People who walk large dogs need a dependable clip between leash and collar. It has to open with a thumb, shut by itself and stay shut when a paw or a branch presses on it. The leash must not wind up as the dog circles. The product is a swivel locking carabiner: a clip with a hinged gate, a lock and a turning eye for the leash. Walkers accept setting the lock by hand, provided that it then stays set.

The clip lives outdoors in rain, mud and road salt. The collar's ring must slide in and out without catching on the clip. It is not for climbing or for lifting people.

The maker is a metal hardware works that supplies leash firms. Tooling must pay for itself within a year's output. Assembly is by hand at bench presses, with no selecting or adjusting of individual pieces.

| Item | Target or limit |
|---|---|
| Yearly volume | 200,000 |
| Length, width | at most 100 mm, 45 mm |
| Mass | at most 30 g |
| Pull along the clip, locked | 1 kN in use (a large dog's lunge); no permanent set at 1.5 kN |
| Breaking load, locked | at least 3.5 kN |
| Leash to be fitted | webbing 12 mm wide, or 8 mm rope |
| Collar ring to be hooked | 3 to 5 mm wire |
| Clear opening | at least 9 mm |
| Thumb force at the gate's free end to start opening | 4 to 12 N |
| Gate return | unaided from every position |
| Eye | turns freely through 360° |
| Factory cost | at most €2.50 |

## Design

**What a lunge does to an open frame**

The lunge is the governing load: 1 kN in use, 1.5 kN without permanent set and 3.5 kN before anything breaks. The frame is a hook with a door, so the pull also bends its spine. On a leash the clip swings until the line of pull joins eye and ring. That line passes about 9 mm from the middle of the spine.

**Thirty grams settles the metal**

Zinc die casting is the cheap way to make leash hardware. The aluminium pieces of this layout weigh about 19 g; the same sections in zinc weigh 19 × 6.6/2.8 = 45 g. Steel of twice the strength needs about 0.63 of the section, but still weighs 1.8 times as much, or 34 g. Both break the limit. Frame, eye and gate are therefore aluminium 7075-T6. Stainless steel is kept for the small pieces that slide, bear hard or must spring.

**A frame shaped by the gate's swing**

The eye and its play take 25.5 mm of the length, which leaves at most 74 mm for the frame. The gate swings inward, so the frame needs width at the collar end and little at the leash end. An equally wide frame throughout would add metal without adding opening. The result is an asymmetric D, 62.5 mm long, in a clip 38 mm wide.

The spine is 8 mm wide, with a 7 mm bead on the inside, where the tension is highest, falling to a 4.8 mm rim. Its section modulus is about 54 mm³ and its area 45 mm². At 1.5 kN it sees 1500 × 9/54 + 1500/45 = 283 MPa, against a yield of about 500. At 3.5 kN the same sum gives 660 MPa, so the spine alone would yield and spread. The shut gate has to act as a tie.

**Tying the gate to the nose without a hook**

A hooked nose with a cross pin in the gate would make that tie, but the hook catches the collar ring. I put the catch inside the gate instead. The nose carries a bulb 4 mm thick on a 2.4 mm neck. The bulb enters a 4.3 mm pocket and the neck a 2.7 mm slot. There is 0.15 mm of play, so the gate shuts freely. When the frame spreads, the bulb bears on the pocket's shoulders and the gate takes a share. The inner side of the nose is half round and runs into the basket on a 5 mm radius, so a ring finds no ledge.

**A gate that closes from both ends of its swing**

A bent-wire gate would be its own spring, but can't carry the lock chosen below. The gate is a 6.6 mm round bar, forked over a tongue on the frame and hung on a 2.05 mm rivet. A compression spring lies inside it, out of the fingers' way. It pushes a small flat strut into a notch in the tongue, 2.3 mm inward of the rivet.

With the gate shut the spring gives about 44 N. The leaning strut turns that into 44 × 2.3/4.1 = 25 N sideways, 5.3 mm from the rivet. At the tip, 30.3 mm out, this is 4.3 N. Fully open, at 46°, the spring gives about 81 N on a lever of 1.1 mm, so the gate still returns.

The thumb force sets the wire. A spring of 0.9 mm wire in 301 steel, worked to half its strength, would give 34 N when shut and only 3.3 N at the tip, 0.7 N too little. The spring therefore has 1.0 mm wire in 631 steel, which ageing brings to about 2100 MPa. With the gate open it works near 1070 MPa, again about half its strength, and I keep that margin for life. Its eleven working coils and two closed ones, ground flat, stack to 13.0 mm, where the open gate leaves 13.9 mm. Unground ends would add 1 mm and stop the gate short. The strut's tail is 1.6 mm wide and 1.2 mm long, so that it can lean inside the coil's 2.5 mm bore.

**A lock that stays where the hand leaves it**

A spring-loaded sleeve would lock by itself, but needs a second spring, which counts against the cost aim, and has to be held back while the thumb opens the gate. A screwed sleeve avoids both. Its M8 x 0.75 thread has a lead angle of only 1.8°, so a push along the gate can't unwind it. Its mouth covers 2.1 mm of the nose and tightens against a flange on the gate. Nearly five turns take it back 3.6 mm to a wire ring, and it then clears the nose by 0.9 mm as the gate swings. The sleeve is 10.8 mm across and knurled for wet fingers.

**A swivel that assembly can't clamp**

A ball race would turn more easily, but costs more and suffers from grit. The eye turns on a plain 4.9 mm pin and two stainless washers. Riveting over the pin's end would make the end play depend on each press stroke. Instead a C-shaped collar is crimped into a groove, whose position fixes 1 mm of play. The pin is hardened stainless 420: its 3 mm neck sees 3500/7.07 = 495 MPa at the breaking target. Two flats on its head, one beside a wall in the frame, stop it turning there.

**What the volume allows and asks**

Milling the frame from a plate about 62 × 38 × 10 mm would start with 66 g of stock. At 200,000 a year a forging die is the better spending. A rod is rolled out, bent to a C, drop-forged and trimmed; the eye is forged from a disc. Forging asks for a flat parting, 5° of draft and round edges. After heat treatment only the working faces are cut: holes in a jig, tongue end and pin seat in one broach stroke, and the cheeks of tongue and nose in one milling set-up.

Gate and sleeve are turned from bar, the sleeve in 6061-T6. The gate's fork and keyhole are then milled in one clamping. Pin and rivet are headed from wire. Washers, collar and strut are stamped, and the spring and stop ring are coiled. The spring is then aged in an oven and its ends are ground flat. The maker buys rod, bar, strip and wire, but no finished pieces.

**Putting it together**

The sleeve is screwed on from the gate's hinge end, followed by the stop ring, spring and strut. The half-open gate goes over the tongue and is pressed against its spring until the holes line up. The rivet is pushed through and set. The swivel pin then rises through the frame. Eye, washers and open collar drop over it, and jaws reach through the eye's open faces to crimp the collar.

**Check against the brief**

- **Size:** met; 88 mm with the swivel pulled out, by 38 mm.
- **Mass:** met; 24 g.
- **No set at 1.5 kN:** to be tested. The sums give 283 MPa in the spine, 212 MPa in the pin's neck and about 170 MPa where the collar bears. The eye's base, cut by the pin's hole, is as hard worked as the spine: 1500 × 20.3/8 N·mm on about 13 mm³ is some 290 MPa.
- **Breaking load of 3.5 kN:** to be tested. The clip's own rating is to be 3.9 kN, a tenth above the target; the pin's neck then sees 3900/7.07 = 552 MPa. I expect the collar's seat to start indenting near 1.9 kN, the eye's base to yield near 2.6 kN and the frame's corner beside the pin head near 3 kN. The gate's share of the load also bends the hinge rivet. An eye held rigidly out of line would also bend the pin. At 3.5 kN the elastic sum for the eye's base gives 683 MPa, above the alloy's strength of about 570. Its reserve past yield and the gate's share must be worked out before release; if they fall short, base and rivet must be thicker.
- **Leash:** met; the eye is 15.6 mm wide inside, with at least 9.2 mm above the pin.
- **Collar ring:** 5 mm wire passes the opening; sliding without a catch is to be tested.
- **Opening:** met; 10.4 mm between nose and sleeve.
- **Thumb force:** not shown. The spring alone gives 4.3 N, and friction adds to that, but a spring 0.2 mm short gives only 4.3 × 40/44 = 3.9 N. Its free length needs a tolerance that keeps 4 N.
- **Gate return:** met by the spring's lever at both ends; to be tested with mud in the hinge.
- **Lock:** once set, the sleeve's 2.1 mm over the nose blocks a paw or branch; how hard a press it bears has yet to be worked out. Holding under shaking is to be tested. Nothing closes it if the walker forgets.
- **Eye:** 360° is met; it has no stop. Turning freely under pull isn't shown: the washers' friction has to be compared with the leash's resistance to twist.
- **Weather:** to be tested, above all where stainless meets anodised aluminium in salt.
- **Cost:** not costed. The forgings, stampings, plain washers and single coil spring serve it.
- **Volume:** the dies and press tools are chosen for 200,000 a year; their payback is not costed.
- **Assembly:** fitting without selection isn't shown; the tolerances from rivet hole to nose must be summed against the 0.15 mm of play.

design.py (build123d, millimetres) builds the pieces and their assembly, and ends with product, the parts list, where each made piece names the folder of its shop programs. Its other words: bodies: what moves as one, the first standing still; joins: how the copies of a body hold; joints: a tree, each at 0 in the pose drawn; after: joints that move first; holds_by: the pair that keeps a setting, or hand, or load; flexible: thin and springy; stops: copies that meet at the end of a range; loops: pins that close a linkage; springs: their two ends; order: each copy with the way it comes from, and how far; show: about six seconds of the product at work; stands: false if it is held, hung or bolted down; mounted: what a wall, door or bench holds; set: formed after fitting; along: threaded on before the wire is fixed; carries: the load of its use; yearly: how many are made in a year; spec: the ratings, loads, sizes and flows of such a product; aside: pushed off its place meanwhile.

FILE: design.py
"""Swivel screw-lock carabiner for a dog leash."""
from math import asin, atan2, cos, degrees, exp, pi, radians, sin, sqrt, tan

from build123d import *


# Forged body. Outlines are ((x, z), corner radius), with x = 0 on the swivel's axis.
DRAFT, STOCK, RIM_R = 5, 0.7, 1.3
YOKE = [((12.7, 49.5), 0), ((11.7, 54.3), 8), ((7.3, 62.5), 2), ((-3.5, 62.5), 15), ((-7, 62.1), 3), ((-13.2, 54.8), 12),
        ((-15.3, 45.4), 1.8), ((-8.4, 44), 1.8), ((-6.8, 51.7), 3), ((0, 56), 2), ((3.7, 56), 1), ((4.1, 51.5), 12), ((4.8, 48), 0)]
INNER_EDGE = [((4.3, 50.5), 0), ((8.8, 28.3), 120), ((7.5, 6.8), 4), ((-8, 10.9), 40)]  # runs on into the nose
OUTER_EDGE = [((12.2, 52), 0), ((16.8, 29.7), 135), ((15, -4), 11.8), ((-11, 4.1), 40), ((-22.2, 16.8), 9.5), ((-19.5, 28.8), 0)]
YOKE_T, CROWN_X, CROWN_R = 7, 8, 125  # the yoke's faces are crowned, so that it thins toward the tongue
BOSS_Z, BOSS_H, BOSS_D, BOSS_TAPER, BOSS_BLEND_R = 56.5, 6, 9.4, 4, 1.5
SEAT_X, SEAT_W, SEAT_L = -3.1, 7.5, 17  # the cut that seats the pin's head; its wall at SEAT_X keeps the head from turning
SEAT_R, SEAT_RELIEF_R = 1.5, 0.5  # a full radius where the load turns into the spine, and a round relief in the other corner
# The bead inside the frame and the rim outside it: (share of the way from yoke to nose, size there).
BEAD_W = [(0, 3), (0.45, 5.2), (0.95, 2.6)]
BEAD_T = [(0.64, YOKE_T), (0.88, 3), (0.97, 4.7)]
RIM_T = [(0, YOKE_T), (0.2, 4.8), (0.4, 4.8), (0.88, 3), (0.97, 4.7)]
BEAD_R = [(0, RIM_R), (0.45, 2.3), (0.88, 1.4), (0.97, 2.2)]  # the nose is half round, as a lead-in for the gate

# Swivel
EYE_W, EYE_H, EYE_BAR, EYE_BASE_H = 25, 24.5, 4.7, 4.5
EYE_CORNER_R, EYE_EDGE_R, EYE_SEAT_W, EYE_SEAT_R = 5.5, 2, 14.8, 2.5
EYE_T, EYE_SWELL_T, EYE_SWELL_L = 5.4, 9.6, 5.5  # the base swells round the pin
PIN_D, PIN_HEAD_W, PIN_HEAD_H, PIN_TAIL, PIN_EDGE_R = 4.9, 6, 2.3, 2, 0.5
PIN_CROWN_D, PIN_CROWN_H = 5, 0.7
PIN_HEAD_D = 8.4  # the head is trimmed to two flats, and bears on the boss at front and back
PIN_HOLE, PIN_NECK_D, PIN_NECK_L, PIN_ROOT_R = 5.1, 3, 1.55, 0.2  # the groove is so close that the collar can't dish
WASHER_D, WASHER_T, WASHERS = 8, 0.8, 2
WASHER_BORE = 5  # square-edged, to back the collar right up to the pin
COLLAR_D, COLLAR_T, COLLAR_ARC = 8, 1.5, 340
END_PLAY = 1
EYE_Z = BOSS_Z + BOSS_H + END_PLAY
WASHER_Z = EYE_Z + EYE_BASE_H
COLLAR_Z = WASHER_Z + WASHERS * WASHER_T
PIN_GRIP = COLLAR_Z + COLLAR_T - BOSS_Z  # from the head to the flank that the collar bears on

# Gate. Its own z runs from the rivet toward the nose, its x toward the spine, where its swing ends.
HINGE, LEAN, SWING = Vector(-11.7, 0, 48.2), 11.5, 46.3
GATE = Pos(HINGE) * Rot(Y=LEAN) * Rot(X=180)
GATE_D, GATE_HEEL, GATE_TIP, GATE_END_R = 6.6, -3.4, 30.3, 1
RIVET_HEAD_D = 2.7
RIVET_D, RIVET_HOLE, RIVET_HEAD_H = 2.05, 2.1, 0.6
FORK_W, FORK_END, TONGUE_T, TONGUE_END = 3, 5, 2.85, 2.8
LOBE_ANGLE, LOBE_R = 40, 1.5
HORN_X, HORN_END, HORN_R = 3.7, 1.2, 1
NECK_T, BULB_T, BULB_TIP, BULB_L, KEY_R = 2.4, 4, 22.3, 4.7, 1.5  # keylock nose
NOSE_FACE, NOSE_ROOT, NOSE_ROOT_R = 0.5, 30.2, 5  # the gate lands on this face, and a ring slides off it into the basket
KEY_PLAY, POCKET_START, SLOT_START, SLOT_FLOOR = 0.15, 21.6, 26.5, 2  # keyhole in the gate
LEAD_IN, LEAD_IN_APEX, LEAD_IN_START = 60, 0.5, 26  # V at the mouth of the neck's slot
TONGUE_RUN_OUT, NECK_RUN_OUT, CHEEK_DEPTH = 8, 6, 7.5  # milled cheeks run out into the forging on radii
BULB_END = BULB_TIP + BULB_L

# Gate return
NOTCH, NOTCH_R = (2.3, HORN_END), 0.5
PUSHER_T, PUSHER_W, SHOULDER_W, SHOULDER_H, TAIL_W, TAIL_L = 0.6, 2.4, 4.4, 1.2, 1.6, 1.2  # the tail leans inside the coil
PUSHER_END, PUSHER_END_R = 0.45, 0.2  # past the notch's centre; tumbled round
BORE_D, SPRING_Z, BORE_END = 4.7, 5.3, 21  # the spring's end coil runs beyond the fork, in the full bore
SPRING_D, SPRING_WIRE, SPRING_COILS, SPRING_FREE = 4.5, 1, 11, 17.9  # working coils; a closed one at each end, ground flat, comes on top
LINK = Vector(0, SPRING_Z) - NOTCH  # the pusher, from the notch to the edge that rocks on the spring
PUSHER_LEAN = degrees(atan2(LINK.X, LINK.Y) - asin(PUSHER_T / 2 / LINK.length))
PUSHER_ROCK = SWING - degrees(atan2(LINK.X, LINK.Y) + asin(Vector(NOTCH).rotate(Axis.Z, SWING).X / LINK.length))

# Screw lock
SLEEVE_D, SLEEVE_Z, SLEEVE_L, SLEEVE_CHAMFER, WAIST_D, WAIST_L = 10.8, 12.6, 11.8, 0.4, 10, 2
KNURL_TEETH, KNURL_ROWS, KNURL_ROW = 30, 4, 1.3  # diamonds in a row, rows on a band, row to row
KNURL_DEPTH, KNURL_ROOT, KNURL_ANGLE = 0.3, 0.4, 150  # a groove's section along the axis
LIP_D, LIP_L, RELIEF_D, RELIEF_L, MOUTH_D, MOUTH_L = 6.9, 0.8, 8.2, 0.8, 8.8, 4  # inside the sleeve
THREAD_D, PITCH, THREAD_Z, THREAD_CHAMFER = 8, 0.75, 13.7, 0.45  # ISO metric fine M8 x 0.75
FLANGE_D, FLANGE_L, UNDERCUT_D, UNDERCUT_L = 8.6, 1, 6.9, 1.5  # the sleeve's stop at the end of the gate's thread
THREAD_PLAY = 0.08  # comes off the gate's pitch diameter, as room for both anodic layers
RING_Z, RING_WIRE = 9, 0.6
RING_GROOVE_D, RING_GROOVE_W, RING_ARC = 6.3, 0.7, 340
RING_GRIP = 0.2  # the ring is coiled so much smaller than its groove
RING_CONE = 0.4  # a chamfer in the lip presses the ring into its groove
FLANGE_Z = SLEEVE_Z + SLEEVE_L - MOUTH_L  # locked, the floor of the sleeve's mouth is drawn tight against the flange
THREAD_END = FLANGE_Z - UNDERCUT_L
SLEEVE_TRAVEL = SLEEVE_Z + RING_CONE - RING_Z - RING_WIRE / sqrt(2)

UP, DOWN = (Align.CENTER, Align.CENTER, Align.MIN), (Align.CENTER, Align.CENTER, Align.MAX)


def on_gate(x, z):
    return (GATE * Pos(x, 0, z)).position


def on_frame(corners):
    """Corners that are measured along the gate, as corners of the body's outline."""
    return [(Plane.XZ.to_local_coords(on_gate(*point)), radius) for point, radius in corners]


def rounded(corners):
    """A line through the corners, each rounded to its radius."""
    with BuildLine() as line:
        points, radii = zip(*corners)
        FilletPolyline(*points, radius=radii[1:-1])
    return line.wire()


def eased(sizes, share):
    """The size at this share of the way, on a smooth curve through the given ones."""
    steps = zip(sizes, sizes[1:])
    return sizes[0][1] + sum((b - a) * sin(pi / 2 * min(max((share - start) / (end - start), 0), 1)) ** 2 for (start, a), (end, b) in steps)


def bar_section(inner, outer, step, thicknesses, radii):
    """Forged section from the inner edge to the outer. Each has its own thickness and radius, and they blend at the step."""
    start, end = (Plane.XZ.from_local_coords(point) for point in (inner, outer))
    across, crests = end - start, []
    with BuildSketch(Plane(start, x_dir=across, z_dir=across.cross(Vector(0, 1, 0)))) as bar:
        with BuildLine():
            for x, way, t, r in zip((0, across.length), (1, -1), thicknesses, radii):
                flank = PolarLine((x, 0), (t / 2 - r + r * sin(radians(DRAFT))) / cos(radians(DRAFT)), 90 - way * DRAFT)
                crests.append(JernArc(flank @ 1, flank % 1, r, way * (DRAFT - 90)) @ 1)
            bead, rim = crests
            Bezier(bead, (step, bead.Y), (step, rim.Y), (step, rim.Y), rim)
            mirror(about=Plane.XZ)
        make_face()
    return bar.sketch.face()


def forged_body(steps=60):
    nose = on_frame([((NOSE_FACE, NOSE_ROOT), NOSE_ROOT_R), ((NOSE_FACE, BULB_TIP - 3 * STOCK), 0)])
    inner, outer, sections = rounded(INNER_EDGE + nose), rounded(OUTER_EDGE), []
    for share in (n / steps for n in range(steps + 1)):
        width, bead, rim, radius = (eased(sizes, share) for sizes in (BEAD_W, BEAD_T, RIM_T, BEAD_R))
        sections.append(bar_section(*inner.closest_points(outer @ share), width, (bead, rim), (radius, RIM_R)))
    with BuildPart() as relief:  # the yoke's crowned face, with the boss for the swivel pin
        height = 5 * BOSS_H
        flare = height / 2 * tan(radians(BOSS_TAPER))
        with Locations((CROWN_X, CROWN_R - YOKE_T / 2, BOSS_Z)):
            Cylinder(CROWN_R, height)
        with Locations((0, 0, BOSS_Z)):
            Cone(BOSS_D / 2 - flare, BOSS_D / 2 + flare, height)
        split(bisect_by=Plane.XZ)
        fillet(relief.edges().filter_by(GeomType.BSPLINE), BOSS_BLEND_R)
    with BuildPart() as forging:
        # yoke: the narrow end, with the tongue
        with BuildSketch(Plane.XZ):
            make_face(rounded(YOKE).close().edges())
        extrude(amount=YOKE_T, taper=DRAFT)
        add(relief, mode=Mode.INTERSECT)
        flanks = forging.faces().filter_by(lambda face: -0.1 < face.normal_at().Y < 0)
        fillet(flanks.edges().filter_by(lambda edge: edge.vertices().sort_by(Axis.Y)[-1].Y < -1), RIM_R)
        mirror(about=Plane.XZ)
        # spine, basket and nose grow from its squared-off end
        with BuildSketch(sections[0]):
            Circle(YOKE_T)
        extrude(amount=YOKE_T, dir=(0, 0, -1), mode=Mode.SUBTRACT)
        loft([forging.faces().sort_by_distance(sections[0].center())[0], *sections[1:]])
    return forging.part


def gate_window():
    """What one stroke broaches out: the tongue's lobe, the pusher's shoulder and the horn, and the seat for the pin's head."""
    root_x, spine_x = NOTCH[0] - NOTCH_R, SEAT_X + SEAT_W
    lobe_x = root_x - (TONGUE_END - HORN_END) * tan(radians(LOBE_ANGLE))
    tongue = on_frame([((-GATE_D / 2, TONGUE_END + GATE_D), 0), ((-GATE_D / 2, TONGUE_END), 0), ((lobe_x, TONGUE_END), LOBE_R),
                       ((root_x, HORN_END), NOTCH_R), ((HORN_X, HORN_END), HORN_R), ((HORN_X + HORN_END, 0), 0)])
    seat = [((SEAT_X, HINGE.Z), 0), ((SEAT_X, BOSS_Z), 0), ((spine_x, BOSS_Z), SEAT_R), ((spine_x, BOSS_Z - SEAT_L), 0)]
    with BuildSketch() as window:
        make_face(rounded(tongue + seat).close().edges())
        with Locations((SEAT_X, BOSS_Z)), PolarLocations(SEAT_RELIEF_R, 1, start_angle=-45):
            Circle(SEAT_RELIEF_R)
    return window.face()


def make_body():
    with BuildPart() as body:
        add(forged_body())
        # holes for swivel pin and rivet, and the pusher's notch
        with Locations((0, 0, BOSS_Z + BOSS_H)):
            Hole(PIN_HOLE / 2, 1.5 * BOSS_H)
        with BuildSketch(GATE * Plane.XZ.location):
            Circle(RIVET_HOLE / 2)
            with Locations(NOTCH):
                Circle(NOTCH_R)
        # end of the tongue, seat for the pin's head
        with BuildSketch(Plane.XZ):
            add(gate_window())
        extrude(amount=BOSS_D, both=True, mode=Mode.SUBTRACT)
        # cheeks of the tongue and of the nose's neck, which leave the bulb standing
        with BuildSketch(GATE * Plane.YZ.location) as cheeks:
            for t, start, end, run_out in ((TONGUE_T, GATE_HEEL, FORK_END, TONGUE_RUN_OUT), (NECK_T, BULB_TIP, GATE_TIP, NECK_RUN_OUT)):
                with Locations((t / 2 + run_out, (start + end) / 2)):
                    SlotCenterToCenter(end - start, 2 * run_out, rotation=90)
            mirror(about=Plane.YZ)
            with Locations((0, BULB_TIP)):
                Rectangle(BULB_T, BULB_T)
            with Locations((0, BULB_TIP + BULB_L / 2)):
                SlotOverall(BULB_L, BULB_T, rotation=90, mode=Mode.SUBTRACT)
            fillet(cheeks.vertices().sort_by_distance((0, BULB_END))[:2], KEY_R)
        extrude(amount=CHEEK_DEPTH, both=True, mode=Mode.SUBTRACT)
    return body.part


def forged_eye(steps=36):
    side, low, arch_z = (EYE_W - EYE_BAR) / 2, EYE_BASE_H / 2, EYE_H - EYE_W / 2
    base, sections = rounded([((x, z), EYE_CORNER_R) for x, z in ((-side, arch_z), (-side, low), (side, low), (side, arch_z))]), []
    for share in (n / steps for n in range(steps + 1)):
        at, along = base @ share, base % share
        swell = exp(-abs(at.X / EYE_SWELL_L) ** 3)
        half = Vector(along.Y, -along.X) * (EYE_BAR / 2 + STOCK * swell ** 4)
        t = EYE_T + (EYE_SWELL_T - EYE_T) * swell
        sections.append(bar_section(at - half, at + half, half.length, (t, t), (EYE_EDGE_R, EYE_EDGE_R)))
    with BuildPart() as forging:
        loft(sections)
        revolve(sections[0], Axis((0, 0, arch_z), (0, 1, 0)), 180)
    return forging.part


def make_swivel_eye():
    with BuildPart() as eye:
        add(forged_eye())
        # underside, seat for the washers, hole
        split(bisect_by=Plane.XY)
        with BuildSketch(Plane.XZ):
            with Locations((0, EYE_BASE_H)):
                RectangleRounded(EYE_SEAT_W, 3 * EYE_SEAT_R, EYE_SEAT_R, align=(Align.CENTER, Align.MIN))
        extrude(amount=EYE_SWELL_T, both=True, mode=Mode.SUBTRACT)
        with Locations((0, 0, EYE_BASE_H)):
            Hole(PIN_HOLE / 2, EYE_BASE_H)
    return eye.part


def headed_pin():
    tip = Vector(PIN_D / 2, PIN_GRIP + PIN_TAIL)
    with BuildPart() as pin:
        with BuildSketch(Plane.XZ) as half:
            Polygon((0, -PIN_HEAD_H), (PIN_CROWN_D / 2, -PIN_HEAD_H), (PIN_HEAD_D / 2, PIN_CROWN_H - PIN_HEAD_H), (PIN_HEAD_D / 2, 0),
                    (tip.X, 0), tip, (0, tip.Y), align=None)
            fillet(half.vertices().sort_by_distance(tip)[0], PIN_EDGE_R)
            fillet(half.vertices().group_by(Axis.X)[-1], PIN_ROOT_R)
            with Locations((PIN_D / 2 + PIN_ROOT_R, 0)):  # the root's radius is sunk into the head, clear of the hole's edge
                Circle(PIN_ROOT_R, mode=Mode.SUBTRACT)
        revolve()
    return pin.part


def make_swivel_pin():
    with BuildPart() as pin:
        add(headed_pin())
        Box(PIN_HEAD_W, 2 * PIN_HEAD_D, 4 * PIN_GRIP, mode=Mode.INTERSECT)
        with BuildSketch(Plane.XZ):
            with Locations((PIN_NECK_D / 2, PIN_GRIP)):
                RectangleRounded(PIN_D, PIN_NECK_L, PIN_ROOT_R, align=(Align.MIN, Align.MAX))
        revolve(mode=Mode.SUBTRACT)
    return pin.part


def make_thrust_washer():
    with BuildPart() as washer:
        Cylinder(WASHER_D / 2, WASHER_T, align=UP)
        fillet(washer.edges(), WASHER_T / 4)
        Hole(WASHER_BORE / 2)
    return washer.part


def make_retaining_collar(bore=PIN_NECK_D):
    """As crimped into the pin's groove; a wider bore gives the open blank."""
    width = (COLLAR_D - PIN_NECK_D) / 2
    gap = 360 - COLLAR_ARC * (PIN_NECK_D + width) / (bore + width)
    with BuildPart() as collar:
        with BuildSketch() as ring:
            Circle(bore / 2 + width)
            Circle(bore / 2, mode=Mode.SUBTRACT)
            Polygon((0, 0), *[Vector(0, -2 * COLLAR_D).rotate(Axis.Z, side * gap / 2) for side in (-1, 1)], align=None, mode=Mode.SUBTRACT)
            fillet(ring.vertices(), COLLAR_T / 2)
        extrude(amount=COLLAR_T)
        fillet(collar.edges().filter_by(Plane.XY), PIN_ROOT_R)
    return collar.part


def make_gate():
    with BuildPart() as gate:
        # threaded band, its undercut, flange and bar
        with Locations((0, 0, THREAD_Z)):
            Cylinder(THREAD_D / 2, THREAD_END - THREAD_Z, align=UP)
        chamfer(gate.edges().filter_by(GeomType.CIRCLE), THREAD_CHAMFER)
        for d, z, length in ((UNDERCUT_D, THREAD_END, UNDERCUT_L), (FLANGE_D, FLANGE_Z, FLANGE_L), (GATE_D, GATE_HEEL, GATE_TIP - GATE_HEEL)):
            with Locations((0, 0, z)):
                Cylinder(d / 2, length, align=UP)
        heel, *_, tip = gate.edges().sort_by(Axis.Z)
        fillet([heel, tip], GATE_END_R)
        # ring groove and spring bore
        with BuildSketch(Plane.XY.offset(RING_Z)):
            Circle(GATE_D)
            Circle(RING_GROOVE_D / 2, mode=Mode.SUBTRACT)
        extrude(amount=RING_GROOVE_W / 2, both=True, mode=Mode.SUBTRACT)
        with Locations((0, 0, GATE_HEEL)):
            Cylinder(BORE_D / 2, BORE_END - GATE_HEEL, align=UP, mode=Mode.SUBTRACT)
        # fork
        with BuildSketch(Plane.YZ):
            SlotCenterPoint((0, GATE_HEEL), (0, FORK_END - FORK_W / 2), FORK_W)
        extrude(amount=GATE_D, both=True, mode=Mode.SUBTRACT)
        # keyhole, open to the outside: a pocket for the bulb, a deeper slot for the neck, and its lead-in
        with BuildSketch(Plane.YZ.offset(SLOT_FLOOR)) as slot:
            SlotCenterPoint((0, GATE_TIP), (0, SLOT_START), NECK_T + 2 * KEY_PLAY)
        with BuildSketch(Plane.YZ.offset(NOSE_FACE)) as keyhole:
            add(slot.sketch_local)
            with Locations((0, (POCKET_START + BULB_END + KEY_PLAY) / 2)):
                SlotOverall(BULB_END + KEY_PLAY - POCKET_START, BULB_T + 2 * KEY_PLAY, rotation=90)
            fillet(keyhole.vertices().sort_by_distance((0, BULB_END))[:2], KEY_R - KEY_PLAY)
        extrude(amount=-GATE_D, mode=Mode.SUBTRACT)
        with BuildSketch(Plane.XY.offset(LEAD_IN_START)):
            with Locations((LEAD_IN_APEX, 0)):
                Polygon((0, 0), *[Vector(-GATE_D, 0).rotate(Axis.Z, side * LEAD_IN / 2) for side in (-1, 1)], align=None)
        extrude(amount=GATE_D, mode=Mode.SUBTRACT)
        # rivet hole
        with Locations(Plane.XZ):
            Hole(RIVET_HOLE / 2)
    return gate.part


def make_hinge_rivet():
    """As set, with both heads bedded on the round gate."""
    with BuildPart() as rivet:
        with BuildSketch(Plane.XZ):
            with BuildLine():
                crown, rim = (0, GATE_D / 2 + RIVET_HEAD_H), (RIVET_HEAD_D / 2, GATE_D / 2 + RIVET_HEAD_H / 6)
                Polyline(crown, (0, 0), (RIVET_HEAD_D / 2, 0), rim)
                TangentArc(crown, rim, tangent=(1, 0))
            make_face()
        revolve()
        mirror(about=Plane.XY)
        Cylinder(GATE_D / 2, GATE_D, rotation=(90, 0, 0), mode=Mode.SUBTRACT)
        Cylinder(RIVET_D / 2, GATE_D + RIVET_HEAD_H / 3)
    return rivet.part


def make_spring_pusher():
    """A flat cross. Its end lies along the notch, its tail in the spring, and its shoulders rock on the spring without tilting it."""
    shoulder = sqrt(LINK.length ** 2 - (PUSHER_T / 2) ** 2)
    with BuildPart() as pusher:
        with BuildSketch() as blank:
            with Locations((shoulder, 0)):
                Rectangle(PUSHER_END + shoulder, PUSHER_W, align=(Align.MAX, Align.CENTER))
                Rectangle(SHOULDER_H, SHOULDER_W, align=(Align.MAX, Align.CENTER))
                SlotOverall(2 * TAIL_L, TAIL_W)
            fillet(blank.vertices().filter_by(lambda corner: corner.X < shoulder + 0.1), PUSHER_T / 2)
        extrude(amount=PUSHER_T, both=True)
        with BuildSketch(Plane.XZ):
            with Locations((-PUSHER_END, 0)):
                RectangleRounded(2 * shoulder, PUSHER_T, PUSHER_END_R, align=(Align.MIN, Align.CENTER))
        extrude(amount=SHOULDER_W, both=True, mode=Mode.INTERSECT)
    return pusher.part


def make_gate_spring():
    with BuildPart() as spring:
        Cylinder(SPRING_D / 2, BORE_END - SPRING_Z, align=UP)
        Hole(SPRING_D / 2 - SPRING_WIRE)
    return spring.part


def make_lock_sleeve():
    root_r, slope = SLEEVE_D / 2 - KNURL_DEPTH, tan(radians(KNURL_ANGLE / 2))
    length = KNURL_ROW - KNURL_ROOT / 8  # half of a diamond's foot, which lies just under the grooves' floor
    foot_r = root_r + (KNURL_ROW - KNURL_ROOT / 2 - length) / slope
    width = length / KNURL_ROW * foot_r * tan(pi / KNURL_TEETH)
    rows = [Pos(Z=SLEEVE_L / 2 + n * KNURL_ROW) * Rot(Z=n * 180 / KNURL_TEETH) for n in range(-KNURL_ROWS, KNURL_ROWS + 1) if n]
    with BuildPart() as sleeve:
        # diamond knurl
        Cylinder(root_r, 3 * SLEEVE_L)
        with Locations(rows), PolarLocations(foot_r, KNURL_TEETH):
            ConvexPolyhedron([(0, width, 0), (0, 0, length), (0, -width, 0), (0, 0, -length), (length / slope, 0, 0)])
        # turned wall: waist outside; lip, relief, thread and mouth inside
        with BuildSketch(Plane.XZ) as wall:
            Rectangle(SLEEVE_D / 2, SLEEVE_L, align=Align.MIN)
            chamfer(wall.vertices().group_by(Axis.X)[-1], SLEEVE_CHAMFER)
            with Locations((SLEEVE_D / 2, SLEEVE_L / 2)):
                Rectangle(SLEEVE_D - WAIST_D, WAIST_L, mode=Mode.SUBTRACT)
            for d, z, depth in ((LIP_D, 0, LIP_L), (RELIEF_D, LIP_L, RELIEF_L), (THREAD_D, LIP_L, SLEEVE_L), (MOUTH_D, SLEEVE_L - MOUTH_L, MOUTH_L)):
                with Locations((0, z)):
                    Rectangle(d / 2, depth, align=Align.MIN, mode=Mode.SUBTRACT)
            chamfer(wall.vertices().sort_by_distance((0, 0))[0], RING_CONE)
        revolve(mode=Mode.INTERSECT)
    return sleeve.part

def make_stop_ring():
    with BuildPart() as ring:
        with BuildSketch(Plane.XZ):
            with Locations(((RING_GROOVE_D + RING_WIRE) / 2, 0)):
                Circle(RING_WIRE / 2)
        revolve(revolution_arc=RING_ARC)
    return ring.part

if __name__ == "__main__":
    washer = make_thrust_washer()
    assembly = Compound(children=[
        Location() * make_body(),  # Body-1
        Pos(Z=BOSS_Z) * make_swivel_pin(),  # Swivel pin-1
        Pos(Z=EYE_Z) * make_swivel_eye(),  # Swivel eye-1
        *[Pos(Z=WASHER_Z + n * WASHER_T) * washer for n in range(WASHERS)],  # Thrust washer
        Pos(Z=COLLAR_Z) * make_retaining_collar(),  # Retaining collar-1
        GATE * make_gate(),  # Gate-1
        GATE * Rot(X=-90) * make_hinge_rivet(),  # Hinge rivet-1
        GATE * Pos(NOTCH[0], 0, NOTCH[1]) * Rot(Y=PUSHER_LEAN - 90) * make_spring_pusher(),  # Spring pusher-1
        GATE * Pos(Z=SPRING_Z) * make_gate_spring(),  # Gate spring-1
        GATE * Pos(Z=SLEEVE_Z) * make_lock_sleeve(),  # Lock sleeve-1
        GATE * Pos(Z=RING_Z) * Rot(Z=90 - RING_ARC / 2) * make_stop_ring(),  # Stop ring-1
    ])

WORKING_LOAD, BREAKING_LOAD = 1000, 3900
RED, STEEL = "#b0162a anodised aluminium", "polished stainless steel"
TO_NOSE, ACROSS, UNLOCK = on_gate(0, 1) - HINGE, [0, -1, 0], -360 * SLEEVE_TRAVEL / PITCH
STACK = ["Thrust washer-1", "Thrust washer-2", "Retaining collar-1"]
product = {
    "name": "Swivel screw-lock carabiner",
    "yearly": 200000,
    "pieces": {
        "Body": {"folder": "body", "material": "aluminium 7075-T6", "finish": RED},
        "Swivel eye": {"folder": "swivel_eye", "material": "aluminium 7075-T6", "finish": RED},
        "Swivel pin": {"folder": "swivel_pin", "material": "stainless steel 420", "finish": STEEL},
        "Thrust washer": {"folder": "thrust_washer", "material": "stainless steel 304", "finish": STEEL},
        "Retaining collar": {"folder": "retaining_collar", "material": "stainless steel 304", "finish": STEEL, "set": True},
        "Gate": {"folder": "gate", "material": "aluminium 7075-T6", "finish": "polished aluminium",  # tumbled bright and clear anodised
                 "threads": [{"male": True, "d": THREAD_D, "pitch": PITCH, "from": [0, 0, THREAD_Z], "to": [0, 0, THREAD_END]}]},
        "Hinge rivet": {"folder": "hinge_rivet", "material": "stainless steel 304", "finish": STEEL, "set": True},
        "Spring pusher": {"folder": "spring_pusher", "material": "stainless steel 304", "finish": STEEL},
        "Gate spring": {"folder": "gate_spring", "material": "stainless spring steel 631", "finish": "stainless steel"},
        "Lock sleeve": {"folder": "lock_sleeve", "material": "aluminium 6061-T6", "finish": RED,
                        "threads": [{"male": False, "d": THREAD_D, "pitch": PITCH, "from": [0, 0, LIP_L + RELIEF_L], "to": [0, 0, SLEEVE_L - MOUTH_L]}]},
        "Stop ring": {"folder": "stop_ring", "material": "stainless spring steel 301", "finish": STEEL, "flexible": True},
    },
    # the washers are captive on the pin, but free to turn
    "bodies": {"eye": ["Swivel eye-1"], "pin": ["Swivel pin-1", *STACK], "frame": ["Body-1"], "sleeve": ["Lock sleeve-1"],
               "gate": ["Gate-1", "Hinge rivet-1", "Stop ring-1", "Gate spring-1"], "pusher": ["Spring pusher-1"]},
    "joins": [["Retaining collar-1", "Swivel pin-1", "crimp"], ["Hinge rivet-1", "Gate-1", "stake"], ["Stop ring-1", "Gate-1", "snap"]],
    "joints": [
        # the eye turns on the washers; the pin slides in both holes, and its end play is counted once, in the body
        {"name": "swivel", "type": "hinge", "on": "eye", "moves": "pin", "at": [0, 0, EYE_Z], "axis": [0, 0, 1]},
        {"name": "end play", "type": "slide", "on": "pin", "moves": "frame", "at": [0, 0, BOSS_Z], "axis": [0, 0, 1], "range": [0, END_PLAY]},
        {"name": "gate", "type": "hinge", "on": "frame", "moves": "gate", "at": HINGE, "axis": ACROSS, "range": [0, SWING], "after": {"lock": UNLOCK}},
        {"name": "lock", "type": "screw", "on": "gate", "moves": "sleeve", "at": on_gate(0, SLEEVE_Z), "axis": TO_NOSE, "pitch": PITCH,
         "range": [UNLOCK, 0], "holds_by": ["Lock sleeve-1", "Gate-1"]},
        # the pusher has no pin: the spring keeps its end in the open notch
        {"name": "pusher", "type": "hinge", "on": "frame", "moves": "pusher", "at": on_gate(*NOTCH), "axis": ACROSS,
         "range": [0, PUSHER_ROCK], "after": {"lock": UNLOCK}},
    ],
    # the bore guides the pusher by way of the spring's end coil
    "loops": [{"type": "slot", "between": ["gate", "pusher"], "at": on_gate(0, SPRING_Z), "axis": ACROSS, "along": TO_NOSE}],
    "stops": [{"joint": "gate", "at": 0, "between": ["Gate-1", "Body-1"]},
              {"joint": "gate", "at": SWING, "between": ["Gate-1", "Body-1"]},
              {"joint": "lock", "at": 0, "between": ["Lock sleeve-1", "Gate-1"]},
              {"joint": "lock", "at": UNLOCK, "between": ["Lock sleeve-1", "Stop ring-1"]},
              {"joint": "end play", "at": 0, "between": ["Body-1", "Swivel pin-1"]},
              {"joint": "end play", "at": END_PLAY, "between": ["Body-1", "Swivel eye-1"]}],
    "springs": [{"copy": "Gate spring-1", "from": ["pusher", on_gate(0, SPRING_Z)], "to": ["gate", on_gate(0, BORE_END)]}],
    "order": [
        {"put": ["Gate-1"]},
        *[{"put": [copy], "from": -TO_NOSE, "travel": 30} for copy in ("Lock sleeve-1", "Stop ring-1", "Gate spring-1", "Spring pusher-1")],
        # the sleeve is screwed back, not pushed; the gate goes on half open, pusher in the notch, and is pressed home against its spring
        {"put": ["Body-1"], "path": [on_gate(-9, 0) - HINGE, [0, 15, 0]],
         "aside": {"Lock sleeve-1": TO_NOSE * -SLEEVE_TRAVEL, "Spring pusher-1": TO_NOSE * (NOTCH_R + PUSHER_END_R)}},
        {"put": ["Hinge rivet-1"], "from": ACROSS, "travel": 12},
        {"put": ["Swivel pin-1"], "path": [[0, 0, -18], [0, -15, 0]]},
        {"put": ["Swivel eye-1"], "from": [0, 0, 1], "travel": 15},
        *[{"put": [copy], "path": [[0, 0, 7], [0, -15, 0]]} for copy in STACK],
    ],
    "show": [{"move": {"lock": UNLOCK}, "seconds": 1.5}, {"move": {"gate": SWING}, "seconds": 1}, {"move": {"gate": 0}, "seconds": 0.5},
             {"move": {"lock": 0}, "seconds": 1.5}, {"move": {"swivel": 360}, "seconds": 2}],
    "stands": False,
    "mounted": ["Swivel eye-1"],  # it hangs on the leash
    "carries": [{"on": ["Body-1"], "newtons": WORKING_LOAD}],
    "spec": {"size": [38, None, 88], "grams": 24,
             "loads": [{"on": "Body-1", "newtons": BREAKING_LOAD, "way": [0, 0, -1], "at": [3.6, 0, 8]}],  # breaking, not working
             "work": [{"drive": "gate", "by": "finger", "out": "gate", "travel": SWING}]},
}
